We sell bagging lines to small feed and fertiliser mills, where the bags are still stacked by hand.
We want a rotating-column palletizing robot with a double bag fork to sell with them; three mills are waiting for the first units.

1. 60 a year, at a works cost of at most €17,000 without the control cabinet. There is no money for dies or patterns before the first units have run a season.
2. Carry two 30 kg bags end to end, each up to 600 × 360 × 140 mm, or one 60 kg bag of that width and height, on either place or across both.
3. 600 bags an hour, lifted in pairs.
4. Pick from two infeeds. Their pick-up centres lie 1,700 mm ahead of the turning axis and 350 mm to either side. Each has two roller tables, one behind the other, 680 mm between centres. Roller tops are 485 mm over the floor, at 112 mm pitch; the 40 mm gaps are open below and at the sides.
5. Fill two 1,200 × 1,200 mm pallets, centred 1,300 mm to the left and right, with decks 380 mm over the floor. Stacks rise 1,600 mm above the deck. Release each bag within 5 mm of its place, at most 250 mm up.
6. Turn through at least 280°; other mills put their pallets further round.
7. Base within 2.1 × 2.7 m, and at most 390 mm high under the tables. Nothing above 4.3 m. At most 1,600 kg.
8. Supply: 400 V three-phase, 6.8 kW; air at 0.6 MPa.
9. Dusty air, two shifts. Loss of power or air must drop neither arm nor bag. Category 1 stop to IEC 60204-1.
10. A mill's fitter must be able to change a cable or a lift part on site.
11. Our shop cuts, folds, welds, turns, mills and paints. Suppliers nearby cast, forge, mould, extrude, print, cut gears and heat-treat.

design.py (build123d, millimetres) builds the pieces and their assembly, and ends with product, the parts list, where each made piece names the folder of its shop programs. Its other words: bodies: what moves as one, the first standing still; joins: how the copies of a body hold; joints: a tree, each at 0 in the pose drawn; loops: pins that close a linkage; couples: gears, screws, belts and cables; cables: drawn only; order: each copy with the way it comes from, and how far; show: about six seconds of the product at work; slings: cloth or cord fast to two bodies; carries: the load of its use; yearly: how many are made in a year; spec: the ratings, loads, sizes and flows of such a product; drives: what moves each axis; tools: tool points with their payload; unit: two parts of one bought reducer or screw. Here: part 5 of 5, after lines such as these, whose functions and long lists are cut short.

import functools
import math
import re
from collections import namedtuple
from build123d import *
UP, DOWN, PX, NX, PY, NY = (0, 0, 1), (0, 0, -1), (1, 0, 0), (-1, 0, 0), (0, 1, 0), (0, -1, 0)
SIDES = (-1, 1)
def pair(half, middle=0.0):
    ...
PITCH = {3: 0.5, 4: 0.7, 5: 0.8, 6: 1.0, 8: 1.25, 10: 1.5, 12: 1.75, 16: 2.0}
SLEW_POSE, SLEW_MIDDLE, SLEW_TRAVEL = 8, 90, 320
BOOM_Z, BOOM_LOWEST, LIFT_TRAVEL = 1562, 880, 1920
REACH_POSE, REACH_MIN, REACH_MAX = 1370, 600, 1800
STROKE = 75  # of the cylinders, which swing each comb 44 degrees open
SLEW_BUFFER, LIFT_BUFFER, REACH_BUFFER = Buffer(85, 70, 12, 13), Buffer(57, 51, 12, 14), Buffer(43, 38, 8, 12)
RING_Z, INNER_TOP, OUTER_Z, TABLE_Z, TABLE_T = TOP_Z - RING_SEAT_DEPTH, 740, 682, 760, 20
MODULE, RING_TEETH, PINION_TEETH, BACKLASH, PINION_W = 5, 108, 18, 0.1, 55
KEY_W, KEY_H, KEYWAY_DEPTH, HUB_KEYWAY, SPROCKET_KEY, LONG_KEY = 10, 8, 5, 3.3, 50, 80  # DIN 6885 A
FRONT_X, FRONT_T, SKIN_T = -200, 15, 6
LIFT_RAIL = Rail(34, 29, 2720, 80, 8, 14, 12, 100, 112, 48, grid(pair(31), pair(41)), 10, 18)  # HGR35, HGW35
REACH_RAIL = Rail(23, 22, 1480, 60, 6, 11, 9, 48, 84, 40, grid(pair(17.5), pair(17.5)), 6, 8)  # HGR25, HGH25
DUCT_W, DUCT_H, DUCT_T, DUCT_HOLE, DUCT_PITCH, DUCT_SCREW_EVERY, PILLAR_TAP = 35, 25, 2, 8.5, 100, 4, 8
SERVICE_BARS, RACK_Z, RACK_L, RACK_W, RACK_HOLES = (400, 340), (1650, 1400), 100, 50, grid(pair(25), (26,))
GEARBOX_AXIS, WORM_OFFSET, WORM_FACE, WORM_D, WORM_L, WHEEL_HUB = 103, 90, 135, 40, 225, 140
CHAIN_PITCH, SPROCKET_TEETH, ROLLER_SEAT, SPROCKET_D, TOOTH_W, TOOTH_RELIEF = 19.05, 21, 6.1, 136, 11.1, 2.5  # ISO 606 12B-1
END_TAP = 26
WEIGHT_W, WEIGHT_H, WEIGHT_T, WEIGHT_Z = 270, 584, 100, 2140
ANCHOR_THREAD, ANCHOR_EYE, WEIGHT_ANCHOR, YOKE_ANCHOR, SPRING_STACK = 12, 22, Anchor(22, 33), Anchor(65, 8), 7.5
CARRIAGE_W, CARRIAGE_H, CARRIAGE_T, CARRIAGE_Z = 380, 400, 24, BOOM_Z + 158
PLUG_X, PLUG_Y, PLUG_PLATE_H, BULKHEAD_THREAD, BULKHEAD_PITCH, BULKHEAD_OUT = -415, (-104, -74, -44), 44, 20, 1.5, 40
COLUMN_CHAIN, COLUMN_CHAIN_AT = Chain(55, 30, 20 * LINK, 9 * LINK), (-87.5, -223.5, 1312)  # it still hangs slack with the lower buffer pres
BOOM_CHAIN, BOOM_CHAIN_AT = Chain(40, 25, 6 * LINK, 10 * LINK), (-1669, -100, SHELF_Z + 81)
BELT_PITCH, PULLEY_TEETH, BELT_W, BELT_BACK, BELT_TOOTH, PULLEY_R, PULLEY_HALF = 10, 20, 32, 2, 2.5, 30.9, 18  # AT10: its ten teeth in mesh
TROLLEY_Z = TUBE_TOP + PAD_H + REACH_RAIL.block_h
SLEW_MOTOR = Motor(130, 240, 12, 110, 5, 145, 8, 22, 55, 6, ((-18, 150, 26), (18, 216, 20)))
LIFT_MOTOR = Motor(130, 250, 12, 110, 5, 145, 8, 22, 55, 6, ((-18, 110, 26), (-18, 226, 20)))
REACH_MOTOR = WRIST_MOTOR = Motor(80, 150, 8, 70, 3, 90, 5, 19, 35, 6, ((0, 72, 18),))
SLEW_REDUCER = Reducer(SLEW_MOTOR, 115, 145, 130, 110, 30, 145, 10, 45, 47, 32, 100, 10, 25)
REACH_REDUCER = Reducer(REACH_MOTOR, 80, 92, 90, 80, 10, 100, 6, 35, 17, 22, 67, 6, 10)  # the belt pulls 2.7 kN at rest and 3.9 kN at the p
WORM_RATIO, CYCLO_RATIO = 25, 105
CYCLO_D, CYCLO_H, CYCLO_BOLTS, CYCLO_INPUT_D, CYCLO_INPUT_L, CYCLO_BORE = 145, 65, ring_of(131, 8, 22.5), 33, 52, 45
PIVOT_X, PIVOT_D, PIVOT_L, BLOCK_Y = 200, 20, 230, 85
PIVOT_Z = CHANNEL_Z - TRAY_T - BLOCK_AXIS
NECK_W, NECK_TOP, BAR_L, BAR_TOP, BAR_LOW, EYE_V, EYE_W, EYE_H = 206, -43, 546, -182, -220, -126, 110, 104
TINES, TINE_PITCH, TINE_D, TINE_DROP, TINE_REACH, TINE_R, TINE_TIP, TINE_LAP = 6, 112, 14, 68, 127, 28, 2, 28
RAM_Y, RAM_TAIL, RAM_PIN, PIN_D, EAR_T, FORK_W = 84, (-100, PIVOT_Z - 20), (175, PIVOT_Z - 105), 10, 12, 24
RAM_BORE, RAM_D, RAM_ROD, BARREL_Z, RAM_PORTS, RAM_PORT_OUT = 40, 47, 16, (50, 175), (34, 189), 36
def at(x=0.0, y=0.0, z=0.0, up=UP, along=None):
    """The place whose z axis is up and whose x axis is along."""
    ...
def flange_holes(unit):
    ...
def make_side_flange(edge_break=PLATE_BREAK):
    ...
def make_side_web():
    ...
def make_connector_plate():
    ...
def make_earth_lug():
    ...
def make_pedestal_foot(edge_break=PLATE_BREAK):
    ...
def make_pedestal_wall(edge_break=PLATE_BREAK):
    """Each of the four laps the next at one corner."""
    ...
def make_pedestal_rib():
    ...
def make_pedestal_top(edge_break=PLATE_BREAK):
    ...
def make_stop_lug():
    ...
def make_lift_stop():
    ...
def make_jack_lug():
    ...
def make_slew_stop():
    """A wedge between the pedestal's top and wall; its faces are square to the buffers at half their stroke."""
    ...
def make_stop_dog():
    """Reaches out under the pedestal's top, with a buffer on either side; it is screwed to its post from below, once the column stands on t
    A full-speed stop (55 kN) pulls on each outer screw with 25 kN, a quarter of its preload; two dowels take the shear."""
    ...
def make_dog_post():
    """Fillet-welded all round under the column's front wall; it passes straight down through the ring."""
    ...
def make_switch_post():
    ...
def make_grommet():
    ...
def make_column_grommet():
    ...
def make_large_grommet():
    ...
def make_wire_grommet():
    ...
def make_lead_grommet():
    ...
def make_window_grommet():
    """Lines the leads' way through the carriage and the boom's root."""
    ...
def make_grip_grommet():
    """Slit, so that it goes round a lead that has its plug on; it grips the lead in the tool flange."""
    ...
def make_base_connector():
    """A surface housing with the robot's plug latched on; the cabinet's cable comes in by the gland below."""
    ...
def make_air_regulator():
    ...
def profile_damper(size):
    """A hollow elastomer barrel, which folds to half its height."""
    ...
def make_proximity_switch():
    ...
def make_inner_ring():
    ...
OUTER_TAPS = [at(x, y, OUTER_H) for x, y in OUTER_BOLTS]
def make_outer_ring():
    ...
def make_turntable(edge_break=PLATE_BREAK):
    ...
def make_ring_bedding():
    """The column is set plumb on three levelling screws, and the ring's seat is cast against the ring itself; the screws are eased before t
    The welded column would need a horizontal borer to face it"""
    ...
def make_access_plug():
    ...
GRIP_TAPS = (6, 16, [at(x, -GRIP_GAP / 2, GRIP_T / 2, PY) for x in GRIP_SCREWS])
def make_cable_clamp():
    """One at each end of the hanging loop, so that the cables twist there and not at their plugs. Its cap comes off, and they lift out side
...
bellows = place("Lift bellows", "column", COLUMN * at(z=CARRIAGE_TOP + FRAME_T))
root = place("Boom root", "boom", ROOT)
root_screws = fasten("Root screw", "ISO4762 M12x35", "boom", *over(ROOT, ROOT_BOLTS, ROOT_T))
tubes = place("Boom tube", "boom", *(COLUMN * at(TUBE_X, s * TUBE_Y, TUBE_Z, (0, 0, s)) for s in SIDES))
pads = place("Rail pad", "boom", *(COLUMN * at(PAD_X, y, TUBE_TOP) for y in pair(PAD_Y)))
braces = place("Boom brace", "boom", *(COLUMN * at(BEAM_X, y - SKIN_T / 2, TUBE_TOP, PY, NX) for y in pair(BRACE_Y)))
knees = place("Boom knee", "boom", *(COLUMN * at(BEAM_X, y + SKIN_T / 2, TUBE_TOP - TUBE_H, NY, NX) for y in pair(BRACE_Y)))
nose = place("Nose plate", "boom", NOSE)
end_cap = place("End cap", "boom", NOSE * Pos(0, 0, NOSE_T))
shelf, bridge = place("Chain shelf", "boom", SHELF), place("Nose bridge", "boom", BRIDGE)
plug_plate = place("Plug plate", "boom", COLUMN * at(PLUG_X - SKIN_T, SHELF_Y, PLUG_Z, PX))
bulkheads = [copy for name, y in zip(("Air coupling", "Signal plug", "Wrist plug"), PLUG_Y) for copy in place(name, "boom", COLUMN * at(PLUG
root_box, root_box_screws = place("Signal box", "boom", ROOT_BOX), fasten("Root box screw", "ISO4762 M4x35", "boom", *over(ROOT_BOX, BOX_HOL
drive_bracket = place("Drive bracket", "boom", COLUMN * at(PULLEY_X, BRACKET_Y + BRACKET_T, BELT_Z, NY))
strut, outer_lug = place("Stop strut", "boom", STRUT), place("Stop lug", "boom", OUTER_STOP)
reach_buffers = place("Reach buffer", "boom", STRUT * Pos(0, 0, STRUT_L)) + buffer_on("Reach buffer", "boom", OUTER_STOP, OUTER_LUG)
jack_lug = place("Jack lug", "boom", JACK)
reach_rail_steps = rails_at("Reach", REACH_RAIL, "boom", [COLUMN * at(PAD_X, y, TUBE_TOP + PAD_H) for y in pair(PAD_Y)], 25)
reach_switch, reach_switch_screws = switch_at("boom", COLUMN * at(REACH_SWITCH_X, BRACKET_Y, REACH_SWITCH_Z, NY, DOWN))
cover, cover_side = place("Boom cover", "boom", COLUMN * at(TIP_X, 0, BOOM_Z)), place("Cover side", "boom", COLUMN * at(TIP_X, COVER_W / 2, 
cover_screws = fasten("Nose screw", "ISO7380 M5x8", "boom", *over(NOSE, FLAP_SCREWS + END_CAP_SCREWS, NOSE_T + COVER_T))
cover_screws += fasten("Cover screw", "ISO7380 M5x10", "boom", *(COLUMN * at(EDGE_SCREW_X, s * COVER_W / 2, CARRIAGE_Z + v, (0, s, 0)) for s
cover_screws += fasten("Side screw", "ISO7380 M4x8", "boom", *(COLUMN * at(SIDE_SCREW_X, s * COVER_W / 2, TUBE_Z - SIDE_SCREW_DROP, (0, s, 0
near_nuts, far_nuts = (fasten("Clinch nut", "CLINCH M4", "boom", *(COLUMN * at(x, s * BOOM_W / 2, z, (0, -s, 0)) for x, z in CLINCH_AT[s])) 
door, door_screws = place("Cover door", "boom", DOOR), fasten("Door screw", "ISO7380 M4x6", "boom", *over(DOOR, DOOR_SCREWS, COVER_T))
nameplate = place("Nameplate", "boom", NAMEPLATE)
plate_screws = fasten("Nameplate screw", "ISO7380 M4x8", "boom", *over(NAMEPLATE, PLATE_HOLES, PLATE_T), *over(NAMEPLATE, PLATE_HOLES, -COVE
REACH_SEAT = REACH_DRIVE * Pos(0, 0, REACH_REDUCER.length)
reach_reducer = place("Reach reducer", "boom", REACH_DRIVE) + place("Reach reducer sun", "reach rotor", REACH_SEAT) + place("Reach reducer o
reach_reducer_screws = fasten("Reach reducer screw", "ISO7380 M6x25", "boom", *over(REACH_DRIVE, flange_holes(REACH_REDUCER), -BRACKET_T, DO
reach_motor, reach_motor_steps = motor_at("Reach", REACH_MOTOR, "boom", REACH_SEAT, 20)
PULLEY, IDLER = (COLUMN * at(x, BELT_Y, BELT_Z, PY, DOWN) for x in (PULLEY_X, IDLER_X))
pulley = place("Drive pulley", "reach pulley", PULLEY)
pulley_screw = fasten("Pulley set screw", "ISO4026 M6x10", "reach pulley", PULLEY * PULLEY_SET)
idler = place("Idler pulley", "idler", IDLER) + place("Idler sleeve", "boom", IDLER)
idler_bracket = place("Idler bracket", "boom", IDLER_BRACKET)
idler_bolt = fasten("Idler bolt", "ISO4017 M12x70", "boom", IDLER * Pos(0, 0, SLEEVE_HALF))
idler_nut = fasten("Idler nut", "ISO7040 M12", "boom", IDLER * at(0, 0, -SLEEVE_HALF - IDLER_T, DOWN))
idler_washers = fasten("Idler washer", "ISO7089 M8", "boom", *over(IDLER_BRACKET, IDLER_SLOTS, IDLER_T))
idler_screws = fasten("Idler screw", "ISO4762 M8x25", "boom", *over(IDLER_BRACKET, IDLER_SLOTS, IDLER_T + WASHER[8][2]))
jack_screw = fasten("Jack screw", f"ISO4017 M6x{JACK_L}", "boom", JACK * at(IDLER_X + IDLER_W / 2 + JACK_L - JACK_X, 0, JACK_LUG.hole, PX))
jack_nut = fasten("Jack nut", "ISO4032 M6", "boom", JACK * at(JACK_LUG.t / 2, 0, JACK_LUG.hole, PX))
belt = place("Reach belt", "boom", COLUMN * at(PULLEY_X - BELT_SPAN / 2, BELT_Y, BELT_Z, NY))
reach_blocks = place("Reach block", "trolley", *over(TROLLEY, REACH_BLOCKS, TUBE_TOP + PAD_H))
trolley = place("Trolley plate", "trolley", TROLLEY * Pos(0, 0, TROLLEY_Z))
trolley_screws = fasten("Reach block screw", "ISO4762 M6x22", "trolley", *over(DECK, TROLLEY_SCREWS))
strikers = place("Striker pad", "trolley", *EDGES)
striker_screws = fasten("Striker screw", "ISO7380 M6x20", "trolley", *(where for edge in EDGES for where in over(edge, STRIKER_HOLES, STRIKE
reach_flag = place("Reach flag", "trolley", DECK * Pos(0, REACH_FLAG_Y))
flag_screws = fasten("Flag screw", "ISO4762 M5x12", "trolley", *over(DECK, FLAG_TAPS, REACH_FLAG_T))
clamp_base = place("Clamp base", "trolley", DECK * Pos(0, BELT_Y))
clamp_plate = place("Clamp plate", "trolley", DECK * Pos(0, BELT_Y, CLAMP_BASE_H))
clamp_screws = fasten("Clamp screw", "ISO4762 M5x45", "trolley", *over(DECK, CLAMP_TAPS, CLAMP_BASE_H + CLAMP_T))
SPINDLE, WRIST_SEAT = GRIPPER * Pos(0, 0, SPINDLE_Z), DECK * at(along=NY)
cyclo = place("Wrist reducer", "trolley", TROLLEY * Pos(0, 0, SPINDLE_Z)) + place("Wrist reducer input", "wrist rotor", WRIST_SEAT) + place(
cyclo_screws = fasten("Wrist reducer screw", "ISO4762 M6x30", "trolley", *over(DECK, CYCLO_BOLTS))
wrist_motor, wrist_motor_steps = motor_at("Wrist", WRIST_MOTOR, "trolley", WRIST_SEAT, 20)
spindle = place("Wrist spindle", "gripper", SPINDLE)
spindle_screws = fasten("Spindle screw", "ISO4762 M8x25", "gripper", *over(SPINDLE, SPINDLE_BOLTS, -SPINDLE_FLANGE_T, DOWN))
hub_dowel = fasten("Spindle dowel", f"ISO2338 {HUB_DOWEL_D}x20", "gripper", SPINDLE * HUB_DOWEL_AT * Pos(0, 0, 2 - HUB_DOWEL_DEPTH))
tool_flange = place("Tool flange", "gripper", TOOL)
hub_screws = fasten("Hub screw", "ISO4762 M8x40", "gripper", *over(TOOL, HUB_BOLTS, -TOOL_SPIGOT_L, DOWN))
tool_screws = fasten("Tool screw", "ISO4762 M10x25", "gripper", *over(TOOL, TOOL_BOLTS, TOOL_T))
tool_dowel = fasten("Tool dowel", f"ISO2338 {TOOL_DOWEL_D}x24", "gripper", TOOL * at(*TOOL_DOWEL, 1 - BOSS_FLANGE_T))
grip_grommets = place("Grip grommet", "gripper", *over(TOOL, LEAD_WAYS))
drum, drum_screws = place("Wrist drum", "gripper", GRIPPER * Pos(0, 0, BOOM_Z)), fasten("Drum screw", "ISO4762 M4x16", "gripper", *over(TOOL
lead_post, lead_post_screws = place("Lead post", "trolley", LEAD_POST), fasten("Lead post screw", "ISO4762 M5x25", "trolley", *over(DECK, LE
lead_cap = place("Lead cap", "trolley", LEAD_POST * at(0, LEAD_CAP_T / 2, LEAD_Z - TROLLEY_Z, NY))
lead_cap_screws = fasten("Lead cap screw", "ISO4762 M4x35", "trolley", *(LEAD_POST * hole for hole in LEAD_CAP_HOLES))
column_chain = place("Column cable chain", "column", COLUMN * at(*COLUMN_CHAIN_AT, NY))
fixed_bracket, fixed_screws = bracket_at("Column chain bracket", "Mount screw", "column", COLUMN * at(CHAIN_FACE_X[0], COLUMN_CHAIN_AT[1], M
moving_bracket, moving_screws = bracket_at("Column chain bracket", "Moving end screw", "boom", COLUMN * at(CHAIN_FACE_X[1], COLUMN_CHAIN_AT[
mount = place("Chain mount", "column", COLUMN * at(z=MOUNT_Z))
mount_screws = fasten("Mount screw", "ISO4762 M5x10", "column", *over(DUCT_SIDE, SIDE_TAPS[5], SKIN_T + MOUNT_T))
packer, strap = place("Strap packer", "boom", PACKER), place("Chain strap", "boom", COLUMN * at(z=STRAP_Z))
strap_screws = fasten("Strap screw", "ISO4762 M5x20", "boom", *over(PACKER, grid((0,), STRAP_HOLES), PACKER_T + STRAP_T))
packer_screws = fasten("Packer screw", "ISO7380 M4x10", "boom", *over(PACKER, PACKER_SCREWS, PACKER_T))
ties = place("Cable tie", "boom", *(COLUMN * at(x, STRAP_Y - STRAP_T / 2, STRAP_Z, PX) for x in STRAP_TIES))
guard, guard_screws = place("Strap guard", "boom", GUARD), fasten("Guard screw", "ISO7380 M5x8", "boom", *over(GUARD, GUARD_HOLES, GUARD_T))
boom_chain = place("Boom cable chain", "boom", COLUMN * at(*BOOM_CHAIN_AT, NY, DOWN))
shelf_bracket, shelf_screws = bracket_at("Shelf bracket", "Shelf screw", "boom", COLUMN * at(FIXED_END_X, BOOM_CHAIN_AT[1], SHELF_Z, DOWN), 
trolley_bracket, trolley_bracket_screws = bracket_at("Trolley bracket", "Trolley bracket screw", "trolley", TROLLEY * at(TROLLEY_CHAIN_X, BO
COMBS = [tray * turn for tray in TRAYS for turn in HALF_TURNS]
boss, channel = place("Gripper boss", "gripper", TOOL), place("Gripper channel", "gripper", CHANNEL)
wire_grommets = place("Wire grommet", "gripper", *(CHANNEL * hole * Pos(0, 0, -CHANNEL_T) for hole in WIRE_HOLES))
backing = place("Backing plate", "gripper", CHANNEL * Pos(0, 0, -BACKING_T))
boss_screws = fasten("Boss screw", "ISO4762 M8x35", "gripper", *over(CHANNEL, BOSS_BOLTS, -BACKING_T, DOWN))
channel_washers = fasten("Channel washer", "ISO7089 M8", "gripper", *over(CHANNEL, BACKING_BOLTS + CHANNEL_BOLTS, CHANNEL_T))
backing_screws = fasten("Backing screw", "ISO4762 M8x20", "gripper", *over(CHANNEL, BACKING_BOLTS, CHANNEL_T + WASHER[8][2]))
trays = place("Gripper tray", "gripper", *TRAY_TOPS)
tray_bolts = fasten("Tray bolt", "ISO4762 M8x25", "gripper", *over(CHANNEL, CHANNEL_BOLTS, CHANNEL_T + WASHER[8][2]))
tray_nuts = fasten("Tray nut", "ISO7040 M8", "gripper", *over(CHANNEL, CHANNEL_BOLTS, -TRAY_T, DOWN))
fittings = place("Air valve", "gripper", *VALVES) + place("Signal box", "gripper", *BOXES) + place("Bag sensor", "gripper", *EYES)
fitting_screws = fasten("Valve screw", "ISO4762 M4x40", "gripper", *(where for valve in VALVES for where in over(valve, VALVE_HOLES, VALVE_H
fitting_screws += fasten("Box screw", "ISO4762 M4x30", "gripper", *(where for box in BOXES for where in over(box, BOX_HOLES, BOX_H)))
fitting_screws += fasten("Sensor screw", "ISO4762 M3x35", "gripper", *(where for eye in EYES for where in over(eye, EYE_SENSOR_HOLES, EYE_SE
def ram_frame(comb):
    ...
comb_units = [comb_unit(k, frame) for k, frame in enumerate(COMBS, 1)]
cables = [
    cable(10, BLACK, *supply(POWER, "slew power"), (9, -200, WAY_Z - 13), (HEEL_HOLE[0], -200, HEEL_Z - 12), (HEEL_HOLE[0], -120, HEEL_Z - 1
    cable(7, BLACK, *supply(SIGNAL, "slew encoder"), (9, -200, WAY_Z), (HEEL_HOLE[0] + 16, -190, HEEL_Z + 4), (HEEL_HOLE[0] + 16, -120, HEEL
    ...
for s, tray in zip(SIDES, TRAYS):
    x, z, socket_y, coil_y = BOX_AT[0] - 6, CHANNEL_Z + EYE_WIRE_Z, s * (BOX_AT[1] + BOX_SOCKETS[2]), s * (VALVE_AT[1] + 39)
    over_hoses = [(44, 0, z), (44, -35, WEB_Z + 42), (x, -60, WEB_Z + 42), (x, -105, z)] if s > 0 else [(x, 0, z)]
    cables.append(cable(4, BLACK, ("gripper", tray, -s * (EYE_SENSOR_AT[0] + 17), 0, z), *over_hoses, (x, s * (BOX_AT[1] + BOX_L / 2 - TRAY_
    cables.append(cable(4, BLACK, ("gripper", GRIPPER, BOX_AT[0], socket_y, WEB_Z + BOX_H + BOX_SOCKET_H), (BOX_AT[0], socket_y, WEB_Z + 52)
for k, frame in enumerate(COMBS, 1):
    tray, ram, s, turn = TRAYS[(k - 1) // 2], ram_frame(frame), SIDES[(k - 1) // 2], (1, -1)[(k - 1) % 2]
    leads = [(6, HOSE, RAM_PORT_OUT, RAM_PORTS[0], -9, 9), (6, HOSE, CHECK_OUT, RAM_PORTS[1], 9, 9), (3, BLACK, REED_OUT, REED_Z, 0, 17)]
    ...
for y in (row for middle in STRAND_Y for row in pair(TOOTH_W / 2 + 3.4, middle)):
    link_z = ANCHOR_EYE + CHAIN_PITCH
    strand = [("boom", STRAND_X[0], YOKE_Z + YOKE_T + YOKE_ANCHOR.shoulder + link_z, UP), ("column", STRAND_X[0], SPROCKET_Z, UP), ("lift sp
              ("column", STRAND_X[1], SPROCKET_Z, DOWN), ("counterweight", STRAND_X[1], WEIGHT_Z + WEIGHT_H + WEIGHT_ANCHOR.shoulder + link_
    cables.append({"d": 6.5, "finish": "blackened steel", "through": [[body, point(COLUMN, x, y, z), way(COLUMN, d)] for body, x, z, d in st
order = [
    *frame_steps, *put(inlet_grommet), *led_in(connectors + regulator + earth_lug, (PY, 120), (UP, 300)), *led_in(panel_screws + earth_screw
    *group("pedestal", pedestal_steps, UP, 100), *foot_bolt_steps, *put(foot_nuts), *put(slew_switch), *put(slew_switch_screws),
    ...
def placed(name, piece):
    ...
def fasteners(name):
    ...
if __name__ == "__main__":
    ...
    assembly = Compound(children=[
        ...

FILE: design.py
        *placed("Side web", make_side_web()),  # Side web
        *placed("Side flange", make_side_flange()),  # Side flange
        *placed("Connector plate", make_connector_plate()),  # Connector plate
        *placed("Base connector", make_base_connector()),  # Base connector
        *placed("Air regulator", make_air_regulator()),  # Air regulator
        *placed("Earth lug", make_earth_lug()),  # Earth lug
        *placed("Pedestal foot", make_pedestal_foot()),  # Pedestal foot
        *placed("Pedestal wall", make_pedestal_wall()),  # Pedestal wall
        *placed("Pedestal rib", make_pedestal_rib()),  # Pedestal rib
        *placed("Pedestal top", make_pedestal_top()),  # Pedestal top
        *placed("Grommet", make_grommet()),  # Grommet
        *placed("Wall tie mount", make_tie_mount()),  # Wall tie mount
        *placed("Switch post", make_switch_post()),  # Switch post
        *placed("Proximity switch", make_proximity_switch()),  # Proximity switch
        *placed("Slew stop", make_slew_stop()),  # Slew stop
        *placed("Slewing ring inner", make_inner_ring()),  # Slewing ring inner
        *placed("Slewing ring outer", make_outer_ring()),  # Slewing ring outer
        *placed("Turntable", make_turntable()),  # Turntable
        *placed("Ring bedding", make_ring_bedding()),  # Ring bedding
        *placed("Switch cam", make_switch_cam()),  # Switch cam
        *placed("Access plug", make_access_plug()),  # Access plug
        *placed("Dog post", make_dog_post()),  # Dog post
        *placed("Stop dog", make_stop_dog()),  # Stop dog
        *placed("Slew buffer", profile_damper(SLEW_BUFFER)),  # Slew buffer
        *placed("Cable clamp", make_cable_clamp()),  # Cable clamp
        *placed("Clamp cap", make_clamp_cap()),  # Clamp cap
        *placed("Loop sleeve", make_loop_sleeve()),  # Loop sleeve
        *placed("Slew flange", make_slew_flange()),  # Slew flange
        *placed("Slew reducer", planetary_case(SLEW_REDUCER)),  # Slew reducer
        *placed("Slew reducer sun", reducer_input(*planetary_hub(SLEW_REDUCER))),  # Slew reducer sun
        *placed("Slew reducer output", planetary_output(SLEW_REDUCER, end_tap=True)),  # Slew reducer output
        *placed("Slew pinion", make_slew_pinion()),  # Slew pinion
        *placed("End washer", make_end_washer()),  # End washer
        *placed("Slew motor", servo_motor(SLEW_MOTOR)),  # Slew motor
        *placed("Slew motor rotor", servo_rotor(SLEW_MOTOR)),  # Slew motor rotor
        *placed("Column front", make_column_front()),  # Column front
        *placed("Column duct side", make_column_duct_side()),  # Column duct side
        *placed("Column plain side", make_column_plain_side()),  # Column plain side
        *placed("Column back", make_column_back()),  # Column back
        *placed("Column hatch", make_column_hatch()),  # Column hatch
        *placed("Foot hatch", make_foot_hatch()),  # Foot hatch
        *placed("Bar rack", make_bar_rack()),  # Bar rack
        *placed("Long service bar", service_bar(SERVICE_BARS[0])),  # Long service bar
        *placed("Short service bar", service_bar(SERVICE_BARS[1])),  # Short service bar
        *placed("Weight guide", make_weight_guide()),  # Weight guide
        *placed("Column gusset", make_column_gusset()),  # Column gusset
        *placed("Column head", make_column_head()),  # Column head
        *placed("Lift stop", make_lift_stop()),  # Lift stop
        *placed("Lift buffer", profile_damper(LIFT_BUFFER)),  # Lift buffer
        *placed("Weight buffer", profile_damper(SLEW_BUFFER)),  # Weight buffer
        *placed("Switch ledge", make_switch_ledge()),  # Switch ledge
        *placed("Lift rail", profile_rail(LIFT_RAIL)),  # Lift rail
        *placed("Column grommet", make_column_grommet()),  # Column grommet
        *placed("Large grommet", make_large_grommet()),  # Large grommet
        *placed("Duct pillar", make_duct_pillar()),  # Duct pillar
        *placed("Lower duct", make_lower_duct()),  # Lower duct
        *placed("Duct bush", make_duct_bush()),  # Duct bush
        *placed("Upper duct", make_upper_duct()),  # Upper duct
        *placed("Motor duct", make_motor_duct()),  # Motor duct
        *placed("Tie mount", make_tie_mount()),  # Tie mount
        *placed("Lead plug", make_lead_plug()),  # Lead plug
        *placed("Column cap", make_column_cap()),  # Column cap

        *placed("Worm gearbox", make_worm_gearbox()),  # Worm gearbox
        *placed("Gearbox worm", reducer_input(LIFT_MOTOR, WORM_D, WORM_L)),  # Gearbox worm
        *placed("Gearbox wheel", make_worm_wheel()),  # Gearbox wheel
        *placed("Gearbox end cap", make_worm_cap()),  # Gearbox end cap
        *placed("Lift motor", servo_motor(LIFT_MOTOR)),  # Lift motor
        *placed("Lift motor rotor", servo_rotor(LIFT_MOTOR)),  # Lift motor rotor
        *placed("Lift shaft", make_lift_shaft()),  # Lift shaft
        *placed("Sprocket key", parallel_key(SPROCKET_KEY)),  # Sprocket key
        *placed("Long key", parallel_key(LONG_KEY)),  # Long key
        *placed("Lift sprocket", make_lift_sprocket()),  # Lift sprocket
        *placed("Counterweight", make_counterweight()),  # Counterweight
        *placed("Weight shoe", make_weight_shoe()),  # Weight shoe
        *placed("Shoe keeper", make_shoe_keeper()),  # Shoe keeper
        *placed("Weight anchor", chain_anchor(WEIGHT_ANCHOR)),  # Weight anchor
        *placed("Yoke anchor", chain_anchor(YOKE_ANCHOR)),  # Yoke anchor
        *placed("Anchor spring", make_anchor_spring()),  # Anchor spring
        *placed("Chain link", make_chain_link()),  # Chain link
        *placed("Link plate", make_link_plate()),  # Link plate
        *placed("Lift block", guide_block(LIFT_RAIL)),  # Lift block
        *placed("Carriage plate", make_carriage_plate()),  # Carriage plate
        *placed("Chain yoke", make_chain_yoke()),  # Chain yoke
        *placed("Yoke post", make_yoke_post()),  # Yoke post
        *placed("Slack switch", make_slack_switch()),  # Slack switch
        *placed("Window grommet", make_window_grommet()),  # Window grommet
        *placed("Lead grommet", make_lead_grommet()),  # Lead grommet
        *placed("Bellows foot", make_bellows_foot()),  # Bellows foot
        *placed("Bellows frame", make_bellows_frame()),  # Bellows frame
        *placed("Lift flag", make_lift_flag()),  # Lift flag
        *placed("Boom root", make_boom_root()),  # Boom root
        *placed("Boom tube", make_boom_tube()),  # Boom tube
        *placed("Rail pad", make_rail_pad()),  # Rail pad
        *placed("Boom brace", make_boom_brace()),  # Boom brace
        *placed("Boom knee", make_boom_knee()),  # Boom knee
        *placed("Nose plate", make_nose_plate()),  # Nose plate
        *placed("End cap", make_end_cap()),  # End cap
        *placed("Chain shelf", make_chain_shelf()),  # Chain shelf
        *placed("Plug plate", make_plug_plate()),  # Plug plate
        *placed("Air coupling", bulkhead(16)),  # Air coupling
        *placed("Signal plug", bulkhead(15)),  # Signal plug
        *placed("Wrist plug", bulkhead(19)),  # Wrist plug
        *placed("Nose bridge", make_nose_bridge()),  # Nose bridge
        *placed("Drive bracket", make_drive_bracket()),  # Drive bracket
        *placed("Stop strut", make_stop_strut()),  # Stop strut
        *placed("Stop lug", make_stop_lug()),  # Stop lug
        *placed("Jack lug", make_jack_lug()),  # Jack lug
        *placed("Reach buffer", profile_damper(REACH_BUFFER)),  # Reach buffer
        *placed("Reach rail", profile_rail(REACH_RAIL)),  # Reach rail
        *placed("Boom cover", make_boom_cover()),  # Boom cover
        *placed("Cover side", make_cover_side()),  # Cover side
        *placed("Cover door", make_cover_door()),  # Cover door
        *placed("Nameplate", make_nameplate()),  # Nameplate
        *placed("Reach reducer", planetary_case(REACH_REDUCER)),  # Reach reducer
        *placed("Reach reducer sun", reducer_input(*planetary_hub(REACH_REDUCER))),  # Reach reducer sun
        *placed("Reach reducer output", planetary_output(REACH_REDUCER)),  # Reach reducer output
        *placed("Reach motor", servo_motor(REACH_MOTOR)),  # Reach motor
        *placed("Reach motor rotor", servo_rotor(REACH_MOTOR)),  # Reach motor rotor
        *placed("Drive pulley", make_drive_pulley()),  # Drive pulley
        *placed("Idler pulley", make_idler_pulley()),  # Idler pulley
        *placed("Idler sleeve", make_idler_sleeve()),  # Idler sleeve
        *placed("Idler bracket", make_idler_bracket()),  # Idler bracket
        *placed("Reach belt", make_reach_belt()),  # Reach belt
        *placed("Reach block", guide_block(REACH_RAIL)),  # Reach block
        *placed("Trolley plate", make_trolley_plate()),  # Trolley plate
        *placed("Striker pad", make_striker_pad()),  # Striker pad
        *placed("Reach flag", make_reach_flag()),  # Reach flag
        *placed("Clamp base", make_clamp_base()),  # Clamp base
        *placed("Clamp plate", make_clamp_plate()),  # Clamp plate
        *placed("Wrist reducer", make_cyclo_case()),  # Wrist reducer
        *placed("Wrist reducer input", reducer_input(WRIST_MOTOR, CYCLO_INPUT_D, CYCLO_INPUT_L)),  # Wrist reducer input
        *placed("Wrist reducer output", make_cyclo_output()),  # Wrist reducer output
        *placed("Wrist motor", servo_motor(WRIST_MOTOR)),  # Wrist motor
        *placed("Wrist motor rotor", servo_rotor(WRIST_MOTOR)),  # Wrist motor rotor
        *placed("Wrist spindle", make_wrist_spindle()),  # Wrist spindle
        *placed("Tool flange", make_tool_flange()),  # Tool flange
        *placed("Grip grommet", make_grip_grommet()),  # Grip grommet
        *placed("Wrist drum", make_wrist_drum()),  # Wrist drum
        *placed("Lead post", make_lead_post()),  # Lead post
        *placed("Lead cap", make_lead_cap()),  # Lead cap
        *placed("Column cable chain", cable_chain(COLUMN_CHAIN)),  # Column cable chain
        *placed("Column chain bracket", chain_bracket(COLUMN_CHAIN)),  # Column chain bracket
        *placed("Chain mount", make_chain_mount()),  # Chain mount
        *placed("Strap packer", make_strap_packer()),  # Strap packer
        *placed("Chain strap", make_chain_strap()),  # Chain strap
        *placed("Strap guard", make_strap_guard()),  # Strap guard
        *placed("Cable tie", make_cable_tie()),  # Cable tie
        *placed("Boom cable chain", cable_chain(BOOM_CHAIN)),  # Boom cable chain
        *placed("Shelf bracket", chain_bracket(BOOM_CHAIN)),  # Shelf bracket
        *placed("Trolley bracket", chain_bracket(BOOM_CHAIN)),  # Trolley bracket
        *placed("Gripper boss", make_gripper_boss()),  # Gripper boss
        *placed("Gripper channel", make_gripper_channel()),  # Gripper channel
        *placed("Backing plate", make_backing_plate()),  # Backing plate
        *placed("Wire grommet", make_wire_grommet()),  # Wire grommet
        *placed("Gripper tray", make_gripper_tray()),  # Gripper tray
        *placed("Air valve", make_air_valve()),  # Air valve
        *placed("Signal box", make_signal_box()),  # Signal box
        *placed("Bag sensor", make_bag_sensor()),  # Bag sensor
        *placed("Pivot shaft", make_pivot_shaft()),  # Pivot shaft
        *placed("Comb hanger", make_comb_hanger()),  # Comb hanger
        *placed("Comb plate", make_comb_plate()),  # Comb plate
        *placed("Tine", make_tine()),  # Tine
        *placed("Comb ear", make_comb_ear()),  # Comb ear
        *placed("Pillow block", make_pillow_block()),  # Pillow block
        *placed("Pillow ring", make_pillow_ring()),  # Pillow ring
        *placed("Cylinder foot", make_cylinder_foot()),  # Cylinder foot
        *placed("Cylinder tail", make_cylinder_tail()),  # Cylinder tail
        *placed("Cylinder barrel", make_cylinder_barrel()),  # Cylinder barrel
        *placed("Cylinder head", make_cylinder_head()),  # Cylinder head
        *placed("Piston rod", make_piston_rod()),  # Piston rod
        *placed("Rod nut", make_rod_nut()),  # Rod nut
        *placed("Rod fork", make_rod_fork()),  # Rod fork
        *placed("Fork pin", make_fork_pin()),  # Fork pin
        *fasteners("Connector screw"),  # Connector screw
        *fasteners("Earth screw"),  # Earth screw
        *fasteners("Pedestal bolt"),  # Pedestal bolt
        *fasteners("Pedestal nut"),  # Pedestal nut
        *fasteners("Post screw"),  # Post screw
        *fasteners("Switch screw"),  # Switch screw
        *fasteners("Inner ring bolt"),  # Inner ring bolt
        *fasteners("Outer ring bolt"),  # Outer ring bolt
        *fasteners("Levelling screw"),  # Levelling screw
        *fasteners("Dog screw"),  # Dog screw
        *fasteners("Dog dowel"),  # Dog dowel
        *fasteners("Cable clamp screw"),  # Cable clamp screw
        *fasteners("Clamp cap screw"),  # Clamp cap screw
        *fasteners("Slew reducer screw"),  # Slew reducer screw
        *fasteners("Slew flange washer"),  # Slew flange washer
        *fasteners("Slew flange screw"),  # Slew flange screw
        *fasteners("End screw"),  # End screw
        *fasteners("Slew motor screw"),  # Slew motor screw
        *fasteners("Hatch screw"),  # Hatch screw
        *fasteners("Lift rail screw"),  # Lift rail screw
        *fasteners("Duct screw"),  # Duct screw
        *fasteners("Cap bolt"),  # Cap bolt
        *fasteners("Cap nut"),  # Cap nut
        *fasteners("Cap dowel"),  # Cap dowel
        *fasteners("Gearbox screw"),  # Gearbox screw
        *fasteners("Lift motor screw"),  # Lift motor screw
        *fasteners("Shoe screw"),  # Shoe screw
        *fasteners("Anchor nut"),  # Anchor nut
        *fasteners("Anchor washer"),  # Anchor washer
        *fasteners("Yoke screw"),  # Yoke screw
        *fasteners("Slack switch screw"),  # Slack switch screw
        *fasteners("Lift block screw"),  # Lift block screw
        *fasteners("Root dowel"),  # Root dowel
        *fasteners("Bellows screw"),  # Bellows screw
        *fasteners("Frame screw"),  # Frame screw
        *fasteners("Root screw"),  # Root screw
        *fasteners("Root box screw"),  # Root box screw
        *fasteners("Reach rail screw"),  # Reach rail screw
        *fasteners("Nose screw"),  # Nose screw
        *fasteners("Cover screw"),  # Cover screw
        *fasteners("Side screw"),  # Side screw
        *fasteners("Clinch nut"),  # Clinch nut
        *fasteners("Door screw"),  # Door screw
        *fasteners("Nameplate screw"),  # Nameplate screw
        *fasteners("Reach reducer screw"),  # Reach reducer screw
        *fasteners("Reach motor screw"),  # Reach motor screw
        *fasteners("Pulley set screw"),  # Pulley set screw
        *fasteners("Idler bolt"),  # Idler bolt
        *fasteners("Idler nut"),  # Idler nut
        *fasteners("Idler washer"),  # Idler washer
        *fasteners("Idler screw"),  # Idler screw
        *fasteners("Jack screw"),  # Jack screw
        *fasteners("Jack nut"),  # Jack nut
        *fasteners("Reach block screw"),  # Reach block screw
        *fasteners("Striker screw"),  # Striker screw
        *fasteners("Flag screw"),  # Flag screw
        *fasteners("Clamp screw"),  # Clamp screw
        *fasteners("Wrist reducer screw"),  # Wrist reducer screw
        *fasteners("Wrist motor screw"),  # Wrist motor screw
        *fasteners("Spindle screw"),  # Spindle screw
        *fasteners("Spindle dowel"),  # Spindle dowel
        *fasteners("Hub screw"),  # Hub screw
        *fasteners("Tool screw"),  # Tool screw
        *fasteners("Tool dowel"),  # Tool dowel
        *fasteners("Drum screw"),  # Drum screw
        *fasteners("Lead post screw"),  # Lead post screw
        *fasteners("Lead cap screw"),  # Lead cap screw
        *fasteners("Mount screw"),  # Mount screw
        *fasteners("Moving end screw"),  # Moving end screw
        *fasteners("Packer screw"),  # Packer screw
        *fasteners("Strap screw"),  # Strap screw
        *fasteners("Guard screw"),  # Guard screw
        *fasteners("Shelf screw"),  # Shelf screw
        *fasteners("Trolley bracket screw"),  # Trolley bracket screw
        *fasteners("Boss screw"),  # Boss screw
        *fasteners("Channel washer"),  # Channel washer
        *fasteners("Backing screw"),  # Backing screw
        *fasteners("Tray bolt"),  # Tray bolt
        *fasteners("Tray nut"),  # Tray nut
        *fasteners("Valve screw"),  # Valve screw
        *fasteners("Box screw"),  # Box screw
        *fasteners("Sensor screw"),  # Sensor screw
        *fasteners("Comb screw"),  # Comb screw
        *fasteners("Ring set screw"),  # Ring set screw
        *fasteners("Pillow bolt"),  # Pillow bolt
        *fasteners("Pillow nut"),  # Pillow nut
        *fasteners("Foot screw"),  # Foot screw
        *fasteners("Pin clip"),  # Pin clip
    ])


# ---------------------------------------------------------------- the product

STEEL, STRONG, ALU = "mild steel S235", "structural steel S355", "aluminium 6061-T6"
DARK, ORANGE, CREAM, ZINC, SILVER = "#4d5659 paint", "#f4771c paint", "#ddd6c8 paint", "zinc steel", "aluminium"
MADE = {
    (STEEL, DARK): "End sole, End web, End flange, Side sole, Side web, Side flange, Connector plate, Pedestal foot, Pedestal wall, Pedestal rib, Pedestal top, Slew stop, Counterweight",
    (STEEL, ORANGE): "Turntable, Slew flange, Dog post, Lift stop, Switch ledge, Column front, Column duct side, Column plain side, Column back, Column hatch, Foot hatch, Bar rack, Column gusset, Column head, Column cap, Weight guide, "
                     "Carriage plate, Chain yoke, Yoke post, Boom root, Boom tube, Rail pad, Boom brace, Boom knee, Nose plate, Chain shelf, Plug plate, Nose bridge, Drive bracket, Stop strut, Stop lug, Jack lug, Strap packer",
    (STRONG, ORANGE): "Stop dog",
    (STEEL, CREAM): "Gripper tray, Pivot shaft, Comb hanger, Comb plate, Comb ear",
    (STRONG, CREAM): "Tine",
    (STRONG, ZINC): "Chain strap",
    (STEEL, ZINC): "Switch cam, End washer, Shoe keeper, Reach flag, Striker pad, Idler bracket, Strap guard, Backing plate",
    (STEEL, "black paint"): "Bellows frame, Bellows foot, Lift flag, Chain mount",
    ("steel DC01", "#e2dccf paint"): "Boom cover, Cover side, Cover door",
    ("steel DC01", ORANGE): "End cap",
    ("steel C45", "blackened steel"): "Lift shaft, Wrist spindle, Tool flange",
    ("alloy steel 42CrMo4", "blackened steel"): "Slew pinion",
    (ALU, SILVER): "Switch post, Trolley plate, Clamp base, Clamp plate, Lead post, Gripper boss",
    ("aluminium 6063-T6", SILVER): "Lower duct, Upper duct, Motor duct",
    ("aluminium 6063-T6", "#6c6e72 paint"): "Gripper channel",
    ("aluminium 5052-H32", "white paint"): "Nameplate",
    ("acetal (POM)", "white plastic"): "Weight shoe, Lead cap",
    ("PA12", "white plastic"): "Wrist drum",
}


def taps(d, depth, places, pitch=None, male=False):
    return [{"male": male, "d": d, "pitch": pitch or PITCH[d], "from": point(p), "to": point(p, 0, 0, -depth)} for p in places]


def unit(name, material, **parts):
    """The parts of one bought thing, each with its grams, finish and threads; the bright parts in a cast case are steel."""
    stuff = lambda finish: "steel" if finish in (BRIGHT, "chrome") and material in ("aluminium", "cast iron") else material
    return {part.replace("_", " "): {"bought": name, "material": stuff(finish), "grams": grams, "finish": finish, **({"threads": threads} if threads else {})}
            for part, (grams, finish, *threads) in parts.items()}


def stud(buffer):
    return taps(buffer.thread, buffer.stud, [at()], male=True)


def anchor_thread(size):
    return taps(ANCHOR_THREAD, size.stud + size.shoulder, [at(z=size.shoulder)], male=True)


def seat_taps(m, seat):
    return taps(m.screw, SEAT_T, over(seat, flange_holes(m)))


def case_taps(g):
    return seat_taps(g.motor, Pos(0, 0, g.length)) + taps(g.screw, SEAT_T, over(Pos(), flange_holes(g), 0, DOWN))


BRIGHT, MATT = "steel", "black paint"
BULKHEAD_TAPS = taps(BULKHEAD_THREAD, SKIN_T + 2, [at()], BULKHEAD_PITCH, True)
WIDE_CHAIN, NARROW_CHAIN = (f"snap-open cable chain {inside}, R 63, with steel end brackets" for inside in ("23 x 52", "18 x 37"))
SMALL_SERVO = "AC servo motor 0.75 kW 400 V, 2.39 N m, 3000 rpm, 5000 rpm at most, 80 flange, absolute encoder, PTC thermal protector, 24 V spring brake 3.2 N m"
BOUGHT = {
    **unit("four-point ball slewing ring 740 x 532 x 94, 108 inner teeth module 5, two lip seals", "bearing steel",
           Slewing_ring_inner=(49000, BRIGHT), Slewing_ring_outer=(63000, "#c3c6cb paint", *taps(16, 40, OUTER_TAPS))),
    **unit("AC servo motor 2.3 kW 400 V, 7.3 N m, 3000 rpm, 130 flange, absolute encoder, PTC thermal protector, 24 V spring brake 12 N m", "aluminium", Slew_motor=(9700, MATT), Slew_motor_rotor=(3100, BRIGHT)),
    **unit("AC servo motor 3 kW 400 V, 9.55 N m, 3000 rpm, 130 flange, absolute encoder, PTC thermal protector, 24 V spring brake 16 N m", "aluminium", Lift_motor=(10500, MATT), Lift_motor_rotor=(3500, BRIGHT)),
    **unit(SMALL_SERVO, "aluminium", Reach_motor=(2700, MATT), Reach_motor_rotor=(800, BRIGHT), Wrist_motor=(2700, MATT), Wrist_motor_rotor=(800, BRIGHT)),
    **unit("planetary reducer 25:1, size 120, 3 arcmin, 330 N m, 590 N m peak, taper-roller output bearings for 9.2 kN radial", "steel",
           Slew_reducer=(6000, MATT, *case_taps(SLEW_REDUCER)), Slew_reducer_sun=(700, BRIGHT),
           Slew_reducer_output=(1700, BRIGHT, *taps(12, END_TAP, [at(0, 0, -SLEW_REDUCER.shaft_l, DOWN)]))),
    **unit("planetary reducer 10:1, size 90, 60 N m, taper-roller output bearings for 5.5 kN radial", "steel", Reach_reducer=(2300, SILVER, *case_taps(REACH_REDUCER)), Reach_reducer_sun=(250, BRIGHT),
           Reach_reducer_output=(650, BRIGHT)),
    **unit("worm gearbox NMRV 090, 25:1, 250 N m at 2800 rpm, 500 N m peak, taper-roller output bearings for 8.1 kN radial", "aluminium", Worm_gearbox=(7500, SILVER, *seat_taps(LIFT_MOTOR, WORM_PLACE)),
           Gearbox_worm=(1800, BRIGHT), Gearbox_wheel=(3700, BRIGHT), Gearbox_end_cap=(30, "black rubber")),
    **unit("cycloidal reducer size 20E, 105:1, 167 N m, 412 N m peak, sealed output bearings for 882 N m of tilt", "steel", Wrist_reducer=(2800, SILVER, *taps(*CYCLO_TAPS)),
           Wrist_reducer_input=(200, BRIGHT), Wrist_reducer_output=(1700, BRIGHT, *taps(*CYCLO_OUTPUT_TAPS))),
    **unit("profile rail HGR35 x 2720", "bearing steel", Lift_rail=(17200, BRIGHT)),
    **unit("linear guide block HGW35CC, sealed", "bearing steel", Lift_block=(1560, BRIGHT, *taps(*block_taps(LIFT_RAIL)))),
    **unit("profile rail HGR25 x 1480", "bearing steel", Reach_rail=(4750, BRIGHT)),
    **unit("linear guide block HGH25CA, sealed", "bearing steel", Reach_block=(510, BRIGHT, *taps(*block_taps(REACH_RAIL)))),
    **unit("timing pulley AT10, 20 teeth, for a 32 mm belt, bore 22", "aluminium", Drive_pulley=(280, SILVER, *taps(6, 10, [PULLEY_SET]))),
    **unit("idler pulley AT10, 20 teeth, for a 32 mm belt, on two sealed ball bearings", "aluminium", Idler_pulley=(230, SILVER), Idler_sleeve=(140, BRIGHT)),
    **unit("timing belt 32 AT10 3550, steel cord, 5 kN allowed", "TPU", Reach_belt=(680, "white plastic")),
    **unit("sprocket for two single 12B-1 chains, 21 teeth to ISO 606, induction-hardened, bore 35 with keyway", "steel", Lift_sprocket=(2700, "blackened steel")),
    **unit("roller chain 12B-1 of 145 pitches, 29 kN, with a split-pinned connecting link at each end", "steel", Chain_link=(16, "blackened steel"), Link_plate=(9, "blackened steel")),
    **unit("anchor bolt M12 x 55, grade 10.9, for roller chain 12B-1", "steel", Weight_anchor=(100, "blackened steel", *anchor_thread(WEIGHT_ANCHOR))),
    **unit("anchor bolt M12 x 73, grade 10.9, for roller chain 12B-1", "steel", Yoke_anchor=(115, "blackened steel", *anchor_thread(YOKE_ANCHOR))),
    **unit("disc springs DIN 2093 A 25, a stack of four", "spring steel", Anchor_spring=(18, "blackened steel")),
    **unit("headed pin 25 x 400, quenched and tempered", "steel", Long_service_bar=(1640, ZINC)),
    **unit("headed pin 25 x 340, quenched and tempered", "steel", Short_service_bar=(1400, ZINC)),
    **unit("steel-filled epoxy grouting resin for bearing seats", "resin", Ring_bedding=(250, "grey plastic")),
    **unit("parallel key DIN 6885 A 10 x 8 x 50", "steel", Sprocket_key=(30, BRIGHT)),
    **unit("parallel key DIN 6885 A 10 x 8 x 80", "steel", Long_key=(49, BRIGHT)),
    **unit("elastomer buffer 85 x 70, 1100 J over 36 mm, M12 stud", "TPE", Slew_buffer=(330, "grey plastic", *stud(SLEW_BUFFER)), Weight_buffer=(330, "grey plastic", *stud(SLEW_BUFFER))),
    **unit("elastomer buffer 57 x 51, 340 J over 24 mm, M12 stud", "TPE", Lift_buffer=(115, "grey plastic", *stud(LIFT_BUFFER))),
    **unit("elastomer buffer 43 x 38, 110 J over 18 mm, M8 stud", "TPE", Reach_buffer=(48, "grey plastic", *stud(REACH_BUFFER))),
    **unit("pleated way-cover bellows 384 x 92, 320 to 2400 long", "fabric", Lift_bellows=(1500, "black fabric")),
    **unit(WIDE_CHAIN, "PA6", Column_cable_chain=(1100, "black plastic")),
    **unit(WIDE_CHAIN, "steel", Column_chain_bracket=(200, MATT, *taps(*bracket_taps(COLUMN_CHAIN)))),
    **unit(NARROW_CHAIN, "PA6", Boom_cable_chain=(500, "black plastic")),
    **unit(NARROW_CHAIN, "steel", Shelf_bracket=(160, MATT, *taps(*bracket_taps(BOOM_CHAIN))), Trolley_bracket=(160, MATT, *taps(*bracket_taps(BOOM_CHAIN)))),
    **unit("rubber grommet for a 60 mm hole", "rubber", Grommet=(10, "black rubber")),
    **unit("rubber grommet for a 66 mm hole", "rubber", Column_grommet=(10, "black rubber")),
    **unit("rubber grommet for an 84 mm hole", "rubber", Large_grommet=(12, "black rubber")),
    **unit("push-in rubber sleeve grommet for a 40 x 64 slot", "rubber", Window_grommet=(18, "black rubber")),
    **unit("push-in rubber sleeve grommet for a 20 mm hole", "rubber", Lead_grommet=(6, "black rubber")),
    **unit("slit strain-relief grommet for a 16 mm hole, leads of 7 to 8 mm", "rubber", Grip_grommet=(3, "black rubber")),
    **unit("push-in rubber grommet for an 8 mm hole", "rubber", Wire_grommet=(1, "black rubber")),
    **unit("rubber blanking plug for a 30 mm hole", "rubber", Access_plug=(4, "black rubber")),
    **unit("edge guard clip for 2 mm sheet, cut to length", "TPE", Duct_bush=(1, "grey plastic")),
    **unit("hexagon pillar M4, 23 long, male and female", "steel", Duct_pillar=(7, ZINC, *taps(4, SKIN_T, [at()], male=True), *taps(4, PILLAR_TAP, [at(z=PILLAR_H)]))),
    **unit("cable tie 4.8 wide", "PA6", Cable_tie=(1, "black plastic")),
    **unit("self-adhesive cable tie mount 25 x 25", "PA6", Tie_mount=(2, "white plastic"), Wall_tie_mount=(2, "black plastic")),
    **unit("clamp block with foot for a 51 mm cable bundle", "PA6", Cable_clamp=(200, "black plastic", *taps(*GRIP_TAPS))),
    **unit("cap for a 51 mm clamp block", "PA6", Clamp_cap=(60, "black plastic")),
    **unit("wrap-around braided cable sleeve 50 mm, cut to length", "fabric", Loop_sleeve=(110, "black fabric")),
    **unit("bulkhead connector M20, power and encoder, 630 V 9 A, keyed, with both plugs", "brass", Wrist_plug=(130, ZINC, *BULKHEAD_TAPS)),
    **unit("bulkhead connector M20, 12 poles, 24 V 2 A, keyed, with both plugs", "brass", Signal_plug=(80, ZINC, *BULKHEAD_TAPS)),
    **unit("bulkhead push-in coupling M20 for 8 mm hose, 1 MPa", "brass", Air_coupling=(70, ZINC, *BULKHEAD_TAPS)),
    **unit("in-line connector M8, 3 poles, 24 V 4 A", "PBT", Lead_plug=(8, "black plastic")),
    **unit("heavy-duty connector size 16B, 500 V 16 A, surface housing, split hood and one plug-in module for each cable", "aluminium", Base_connector=(450, "grey paint")),
    **unit("crimp ring terminal M6, 4 mm2", "copper", Earth_lug=(3, ZINC)),
    **unit("air service unit G1/4, 1 MPa: lockable dump valve, filter regulator and 24 V pressure switch", "aluminium", Air_regulator=(620, SILVER)),
    **unit("inductive proximity switch 18 x 18 x 40, 24 V", "PBT", Proximity_switch=(45, "black plastic")),
    **unit("flat inductive proximity switch 18 x 28 x 10, 24 V, 4 mm range", "PBT", Slack_switch=(15, "black plastic")),
    **unit("photoelectric bag sensor 24 V", "PBT", Bag_sensor=(30, "#d8452a plastic")),
    **unit("solenoid valve 5/3, open centre, 24 V 3 W, two coils on one plug, with branch fittings", "aluminium", Air_valve=(280, SILVER)),
    **unit("sensor and valve distribution box M8, 24 V 2 A", "PBT", Signal_box=(90, "black plastic")),
    **unit("pillow block bearing UCP204", "cast iron", Pillow_block=(540, "#25282c paint"), Pillow_ring=(120, BRIGHT, *taps(6, 6, [INSERT_SET]))),
    **unit("air cylinder 40 x 75, 0.6 MPa, with air cushions for 2.35 J, a meter-out throttle in each port, a pilot check valve with vent button in the shutting port, end lock 860 N and reed switch", "aluminium",
           Cylinder_tail=(210, MATT), Cylinder_barrel=(130, SILVER), Cylinder_head=(170, MATT),
           Piston_rod=(360, "chrome", *taps(12, ROD_THREAD, [at(0, 0, ROD_SHOULDER, DOWN)], 1.25, True))),
    **unit("rod lock nut M12 x 1.25", "steel", Rod_nut=(9, ZINC, *taps(12, ROD_NUT_H, [at(z=ROD_NUT_H)], 1.25))),
    **unit("rod fork M12 x 1.25", "steel", Rod_fork=(100, "#c9b56b paint", *taps(12, 18, [at(0, 0, -FORK_L, DOWN)], 1.25))),
    **unit("clevis foot for a 40 mm cylinder", "aluminium", Cylinder_foot=(100, ZINC, *taps(*RAM_FOOT_TAPS))),
    **unit("clevis pin 10 x 28 with groove", "steel", Fork_pin=(20, ZINC)),
}
for name in ("Column cable chain", "Boom cable chain"):
    BOUGHT[name]["flexible"] = True

bodies = {"base": []}

for name, row in COPIES.items():
    for k, (body, _) in enumerate(row, 1):
        bodies.setdefault(body, []).append(f"{name}-{k}")


def joint(name, kind, on, moves, frame, limits=None):
    return {"name": name, "type": kind, "on": on, "moves": moves, "at": point(frame), "axis": way(frame), **({"range": limits} if limits else {})}


LOWEST, FORKS = BOOM_LOWEST - BOOM_Z, range(1, len(COMBS) + 1)
SPROCKET_FEED, PULLEY_FEED = CHAIN_PITCH * SPROCKET_TEETH / 360, BELT_PITCH * PULLEY_TEETH / 360
joints = [
    joint("slew", "hinge", "base", "column", at(z=INNER_TOP - 30), list(pair(SLEW_TRAVEL / 2, SLEW_MIDDLE - SLEW_POSE))),
    joint("slew pinion", "hinge", "column", "slew pinion", SLEW_DRIVE),
    joint("slew rotor", "hinge", "column", "slew rotor", SLEW_SEAT),
    joint("lift", "slide", "column", "boom", COLUMN * at(FRONT_X - LIFT_RAIL.h / 2, 0, CARRIAGE_Z), [LOWEST, LOWEST + LIFT_TRAVEL]),
    joint("lift sprocket", "hinge", "column", "lift sprocket", GEARBOX * at(up=PY)),
    joint("lift rotor", "hinge", "column", "lift rotor", GEARBOX * WORM_PLACE),
    joint("counterweight", "slide", "column", "counterweight", WEIGHT * Pos(0, 0, WEIGHT_H / 2), [-LOWEST - LIFT_TRAVEL, -LOWEST]),
    joint("reach", "slide", "boom", "trolley", TROLLEY * at(0, 0, TROLLEY_Z - 28, NX), [REACH_MIN - REACH_POSE, REACH_MAX - REACH_POSE]),
    joint("reach pulley", "hinge", "boom", "reach pulley", PULLEY),
    joint("reach rotor", "hinge", "boom", "reach rotor", REACH_SEAT * at(up=DOWN)),
    joint("idler", "hinge", "boom", "idler", IDLER),
    joint("wrist", "hinge", "trolley", "gripper", SPINDLE * Pos(0, 0, 19), list(pair(180, SLEW_POSE))),
    joint("wrist rotor", "hinge", "trolley", "wrist rotor", WRIST_SEAT),
]
for k, frame in zip(FORKS, COMBS):
    joints += [
        joint(f"comb {k}", "hinge", "gripper", f"comb {k}", frame * at(PIVOT_X, 0, PIVOT_Z, NY)),
        joint(f"barrel {k}", "hinge", "gripper", f"barrel {k}", ram_frame(frame) * at(up=PX)),
        joint(f"rod {k}", "slide", f"barrel {k}", f"rod {k}", ram_frame(frame) * Pos(0, 0, BARREL_Z[1]), [0, STROKE]),
    ]
OPEN, SHUT = ({f"rod {k}": out for k in FORKS} for out in (STROKE, 0))

product = {
    "name": "Rotating-column palletizing robot",
    "yearly": 60,
    "pieces": {
        **{name: {"folder": name.lower().replace(" ", "_"), "material": material, "finish": finish} for (material, finish), names in MADE.items() for name in names.split(", ")},
        **BOUGHT,
        **{name: {"bought": size, "finish": "blackened steel" if size.startswith(("ISO4762", "ISO7380", "ISO4026")) else ZINC} for name, size in FASTENERS.items()},
    },
    "bodies": bodies,
    "joins": [
        *paired("weld", end_webs + end_webs + side_webs + side_webs, end_soles + end_flanges + side_soles + side_flanges),
        *joined("weld", end_soles, side_soles), *joined("weld", end_webs, side_webs), *joined("weld", end_flanges, side_flanges), *joined("weld", panel, end_webs[:1]),
        *joined("weld", walls, top + foot), *paired("weld", walls, walls[1:] + walls[:1]), *joined("weld", top, ribs + slew_lug), *joined("weld", walls[2:3], slew_lug),
        *paired("weld", ribs, [wall for wall in walls[1:] + walls[:1] for _ in SIDES]),
        *joined("weld", table, front + column_sides + back + gussets + dog_post), *joined("weld", column_sides, front + back), *paired("weld", column_sides, guides),
        *joined("weld", front, gussets + top_lug), *joined("weld", column_sides[:1], ledge), *joined("weld", column_sides[1:], racks), *joined("weld", head, front + column_sides + back),
        *joined("weld", root, tubes + braces + knees + drive_bracket + strut), *joined("weld", tubes, nose + bridge), *paired("weld", 3 * tubes, pads + braces + knees),
        *joined("weld", tubes[:1], shelf + plug_plate), *joined("weld", bridge, outer_lug + jack_lug), *joined("weld", cover, cover_side), *joined("weld", low_frame, lift_flag),
        *(join for _, joins in comb_units for join in joins),
        *duct_joins, *joined("press", channel, wire_grommets), *joined("press", table, access_plugs), *joined("press", carriage, root_dowels), *joined("press", boss, tool_dowel),
        *joined("press", spindle, hub_dowel), *joined("press", root, root_grommets), *joined("press", cover, near_nuts), *joined("press", cover_side, far_nuts), *joined("tie", ties, strap),
        *joined("glue", bellows, low_frame + top_frame), *joined("glue", tie_mount, column_sides[:1]), *joined("glue", wall_tie, walls[3:]), *joined("glue", bedding, table),
        *joined("press", dog_post, dog_dowels), *joined("press", cap, cap_dowels + gearbox_pins), *joined("press", tool_flange, grip_grommets),
        *joined("clamp", loop_sleeve, low_clamp + top_clamp), *joined("rests", service_bars, racks[:1]),
    ],
    # Screws in tapped holes, set screws and rod forks are set with medium threadlocker, which is not listed as a join
    # Each axis has buffers just past its range, but for the wrist. At short reach the controller keeps the gripper off the column and the pedestal.
    # The boom hangs on two chains. If one breaks or goes slack, as when the forks land on a stack, its anchor drops onto a switch, and the lift stops and brakes.
    "joints": joints,
    "loops": [{"between": [f"rod {k}", f"comb {k}"], "at": point(frame, RAM_PIN[0], RAM_Y, RAM_PIN[1]), "axis": way(frame, PY)} for k, frame in zip(FORKS, COMBS)],
    "couples": [
        {"follows": "slew pinion", "drive": "slew", "ratio": -RING_TEETH / PINION_TEETH, "between": pinion + inner_ring},
        {"follows": "slew rotor", "drive": "slew pinion", "ratio": SLEW_REDUCER.ratio, "between": slew_reducer[1:], "unit": True},
        {"follows": "lift sprocket", "drive": "lift", "ratio": 1 / SPROCKET_FEED, "cable": True},  # roller chains in mesh
        {"follows": "counterweight", "drive": "lift", "ratio": -1, "cable": True},  # the same chains' other ends
        {"follows": "lift rotor", "drive": "lift sprocket", "ratio": WORM_RATIO, "between": gearbox[1:3], "unit": True},
        {"follows": "reach pulley", "drive": "reach", "ratio": 1 / PULLEY_FEED, "between": pulley + clamp_plate, "belt": belt[0]},
        {"follows": "idler", "drive": "reach pulley", "between": idler[:1] + pulley, "belt": belt[0]},
        {"follows": "reach rotor", "drive": "reach pulley", "ratio": REACH_REDUCER.ratio, "between": reach_reducer[1:], "unit": True},
        {"follows": "wrist rotor", "drive": "wrist", "ratio": CYCLO_RATIO, "between": cyclo[1:], "unit": True},
    ],
    # Bellows, cable chains and the loop's sleeve only follow their moving ends: they carry nothing and are never taut
    "slings": [[bellows[0], "column", "boom"], [column_chain[0], "column", "boom"], [boom_chain[0], "boom", "trolley"], [loop_sleeve[0], "base", "column"]],
    "drives": [
        {"joint": "slew", "by": slew_motor, "rated": 980, "peak": 2200, "speed": 90, "brake": True},  # 7.3 N m x 150 x 0.9; the peak is 16 N m at the motor, 380 N m at the pinion
        {"joint": "lift", "by": lift_motor, "rated": 3100, "peak": 5200, "speed": 800, "brake": True},  # 9.55 N m x 25 x 0.85 on a radius of 64 mm
        {"joint": "reach", "by": reach_motor, "rated": 630, "peak": 1400, "speed": 1000, "brake": True},  # 2.39 N m x 10 x 0.85 on a radius of 32 mm
        {"joint": "wrist", "by": wrist_motor, "rated": 165, "peak": 250, "speed": 180, "brake": True},  # 2.39 N m x 105 x 0.75 is 188 N m; the reducer's rating holds
        *({"joint": f"rod {k}", "by": [f"Cylinder barrel-{k}", f"Piston rod-{k}"], "rated": 630, "peak": 750, "speed": 300} for k in FORKS),  # 0.6 MPa: 630 N to shut, 750 N to open
    ],
    "tools": [{"on": channel[0], "at": point(GRIPPER, 0, 0, PIVOT_Z + BAR_LOW), "payload_kg": 60}],  # one bag of 60 kg or two of 30; with the gripper, 122 kg at the wrist
    # Supply, from the cabinet through the two base connectors:
    #   400 V three-phase, 6.8 kW: four servo drives behind their breakers; the controller caps their joint draw at 6.5 kW. Slew 5.3 A (12 A peak) and lift 7 A (16 A peak): 10 mm cables, 4 x 1.5 mm2 with the brake's pair, each with a 7 mm encoder cable.
    #   Reach and wrist, 1.8 A each (5.4 A peak): one 10 mm cable each, 4 x 0.75 mm2 with the encoder's and the brake's pairs.
    #   24 V DC, 6 A: the four brakes (slew and lift 0.9 A, reach and wrist 0.4 A, each from its drive's brake output); the slew and lift switches and the pressure switch (4 mm leads, controller inputs);
    #   by the signal box on the boom's root the reach switch and the two slack-chain switches (one 4 mm lead, controller inputs);
    #   and by the gripper's two signal boxes the bag sensors, reed switches and valve coils (the 7 mm signal cable, controller inputs and outputs).
    #   Earth: the power connector's contact to a screw of its own on the frame; column, boom and trolley by the earth cores of their motors' cables. The gripper has 24 V only.
    #   Air 0.6 MPa: lockable dump valve, regulator, and pressure switch, which stops the cycle under 0.45 MPa; 8 mm hose to the two valves, 6 mm hoses to both ends of the four cylinders, and a 4 mm pilot hose from end to end of each.
    #   A meter-out throttle in each port sets the rods to 300 mm/s, and air cushions stop the combs at both ends.
    #   A shut comb is latched by its cylinder's end lock (93 N m), and held by the air besides (51 N m at 0.45 MPa); a 60 kg bag in an emergency stop asks 117. The pilot checks, in the cylinders' shutting ports,
    #   keep the air in if the supply fails or a hose splits; their buttons vent the cylinders before a jam is cleared.
    #   Every flexing lead is changed with its plugs on: clamps, sleeve, ducts and cable chains open along their length, and the wrist's three leads part at the boom's plug plate.
    #   Stop, category 1 of IEC 60204-1: the cell's stop buttons and gates feed a two-channel relay in the cabinet. The drives ramp all four axes down, the slew in 0.5 s and 22 degrees;
    #   after 0.6 s the relay takes the torque off, drops all four brakes and centres the valves. If the mains fail, the brakes fall at once: the slew stops in 27 degrees, the trolley in 120 mm.
    "cables": cables,
    # "threaded": the endless belt is slipped over its slack pulleys, and the cable chains are snapped onto their brackets
    # The counterweight is lowered in on its chains; it and the carriage rest on the service bars until the chains' other links are closed. Cables have no step of their own
    "order": order,
    "show": [
        {"move": {"slew": 82, "lift": -300, "reach": 420, "wrist": -82, **OPEN}, "seconds": 1.6},
        {"move": {"lift": -675}, "seconds": 0.8},
        {"move": SHUT, "seconds": 0.4},
        {"move": {"lift": -300}, "seconds": 0.8},
        {"move": {"slew": -SLEW_POSE, "lift": 600, "reach": -200, "wrist": 98}, "seconds": 1.9},
        {"move": {"lift": 400}, "seconds": 0.5},
        {"move": OPEN, "seconds": 0.4},
        {"move": {"slew": 0, "lift": 0, "reach": 0, "wrist": 0, **SHUT}, "seconds": 0.9},
    ],

    "carries": [{"on": [f"Tine-{k + 1}" for k in range(TINES * len(COMBS))], "newtons": 590}],
    "spec": {"grams": 1370000, "volts": 400, "watts": 6800},
}
